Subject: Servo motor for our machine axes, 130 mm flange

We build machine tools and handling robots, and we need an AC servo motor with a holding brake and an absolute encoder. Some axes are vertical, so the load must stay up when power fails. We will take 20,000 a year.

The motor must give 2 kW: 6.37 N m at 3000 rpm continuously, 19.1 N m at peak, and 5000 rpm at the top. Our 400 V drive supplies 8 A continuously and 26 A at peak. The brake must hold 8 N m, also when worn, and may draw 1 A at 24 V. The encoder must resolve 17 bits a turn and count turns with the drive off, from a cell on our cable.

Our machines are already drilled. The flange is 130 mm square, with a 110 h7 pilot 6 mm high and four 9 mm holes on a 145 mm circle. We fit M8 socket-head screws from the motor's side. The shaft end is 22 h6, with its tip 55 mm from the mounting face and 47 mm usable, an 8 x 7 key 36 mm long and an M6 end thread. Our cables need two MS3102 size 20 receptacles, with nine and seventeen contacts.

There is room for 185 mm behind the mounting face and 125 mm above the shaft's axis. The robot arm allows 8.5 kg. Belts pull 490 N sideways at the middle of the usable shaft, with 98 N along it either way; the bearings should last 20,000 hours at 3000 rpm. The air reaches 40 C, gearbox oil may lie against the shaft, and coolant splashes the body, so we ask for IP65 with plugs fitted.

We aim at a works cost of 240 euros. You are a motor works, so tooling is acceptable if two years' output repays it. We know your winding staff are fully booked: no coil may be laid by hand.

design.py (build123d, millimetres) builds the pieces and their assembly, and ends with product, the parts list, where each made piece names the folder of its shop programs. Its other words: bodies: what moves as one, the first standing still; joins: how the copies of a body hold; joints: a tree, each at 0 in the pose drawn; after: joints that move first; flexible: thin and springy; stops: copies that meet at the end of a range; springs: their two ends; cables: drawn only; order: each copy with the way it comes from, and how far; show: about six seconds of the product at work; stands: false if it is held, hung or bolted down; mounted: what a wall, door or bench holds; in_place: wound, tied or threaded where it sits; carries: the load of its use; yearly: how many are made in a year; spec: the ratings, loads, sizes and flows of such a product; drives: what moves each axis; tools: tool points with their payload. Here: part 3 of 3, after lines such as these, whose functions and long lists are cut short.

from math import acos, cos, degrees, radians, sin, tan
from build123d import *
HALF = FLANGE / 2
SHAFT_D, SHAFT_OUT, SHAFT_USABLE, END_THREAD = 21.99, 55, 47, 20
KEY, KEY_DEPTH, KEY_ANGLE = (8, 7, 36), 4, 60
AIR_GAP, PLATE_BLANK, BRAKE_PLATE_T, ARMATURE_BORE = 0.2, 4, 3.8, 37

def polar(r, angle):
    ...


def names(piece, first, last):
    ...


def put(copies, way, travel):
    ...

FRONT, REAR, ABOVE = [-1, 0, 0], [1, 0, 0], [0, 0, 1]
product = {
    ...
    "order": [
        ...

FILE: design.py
        # The motor is built up on its rotor: the nest grips the bare output end in a collet that can turn, with the shaft's tip on an anvil. A fork keeps the flange from turning.
        {"put": ["@rotor"]},
        put("@case", REAR, 140),  # on guides, against the magnets' pull
        put(names("Shield screw", 1, 4), FRONT, 95),
        # A centre holds the shaft's rear end. The brake's leads go out through the bush first, and 24 V frees the disc, which finds the hub as the shaft is turned.
        put("@rear end", REAR, 60),
        put(names("Shield screw", 5, 8), REAR, 55),
        # A sleeve presses on both rings. The flange stands clear of the nest, so the force runs down the shaft into the anvil, and not through the front bearing.
        put(["Rear bearing inner ring-1", "Rear bearing outer ring-1"], REAR, 30),
        put("Wave washer-1", REAR, 20),
        put("@base", REAR, 20),
        put(names("Base screw", 1, 3), REAR, 25),
        put("@code wheel", REAR, 20),
        put("Hub screw-1", REAR, 20),
        put("@board", REAR, 15),
        put(names("Board screw", 1, 3), REAR, 15),
        put("Encoder plug-1", ABOVE, 60),
        put("@cover", REAR, 40),
        put(names("Cover screw", 1, 3), REAR, 50),
        put("Earth lug-1", ABOVE, 15),
        put("Earth washer-1", ABOVE, 15),
        put("Earth screw-1", ABOVE, 20),
        put("Pedestal gasket-1", ABOVE, 15),
        put("Pedestal-1", ABOVE, 15),
        put(names("Pedestal screw", 1, 4), ABOVE, 40),
        put("Receptacle gasket-1", ABOVE, 15),
        put(["Power receptacle-1", *names("Phase contact", 1, 3), *names("Power contact", 1, 6)], ABOVE, 25),
        put(names("Receptacle washer", 1, 4), ABOVE, 25),
        put(names("Receptacle screw", 1, 4), ABOVE, 35),
        put("Oil seal-1", FRONT, 65),
        put("Shaft key-1", [0, *polar(1, KEY_ANGLE)], 20),
        put("Shipping cap-1", FRONT, 55),
        put("Nameplate-1", ABOVE, 50),
    ],
    "show": [
        {"move": {"brake": AIR_GAP}, "seconds": 0.4},
        {"move": {"shaft": 90}, "seconds": 0.7},
        {"move": {"shaft": 180}, "seconds": 0.7},
        {"move": {"shaft": 1080}, "seconds": 2.2},
        {"move": {"shaft": 0}, "seconds": 2},
        {"move": {"brake": 0}, "seconds": 0.4},
    ],
    "stands": False,  # it works only when it is bolted to a machine
    "mounted": ["Front shield-1"],
    "carries": [{"on": ["Shaft-1"], "newtons": 490}],
    "spec": {
        "size": [225, 130, 177.5], "grams": 7500, "volts": 400, "watts": 2000, "ip": 65,
        "mates": [["Front shield-1", "PCD 145"], ["Shaft-1", "M6"]],
        "loads": [{"on": "Shaft-1", "newtons": 490, "way": [0, 0, -1], "at": [SHAFT_USABLE / 2 - SHAFT_OUT, 0, HALF]},
                  {"on": "Shaft-1", "newtons": 98, "way": REAR, "at": [-SHAFT_OUT, 0, HALF]},
                  {"joint": "shaft", "newton_metres": 19.1}],
    },
}
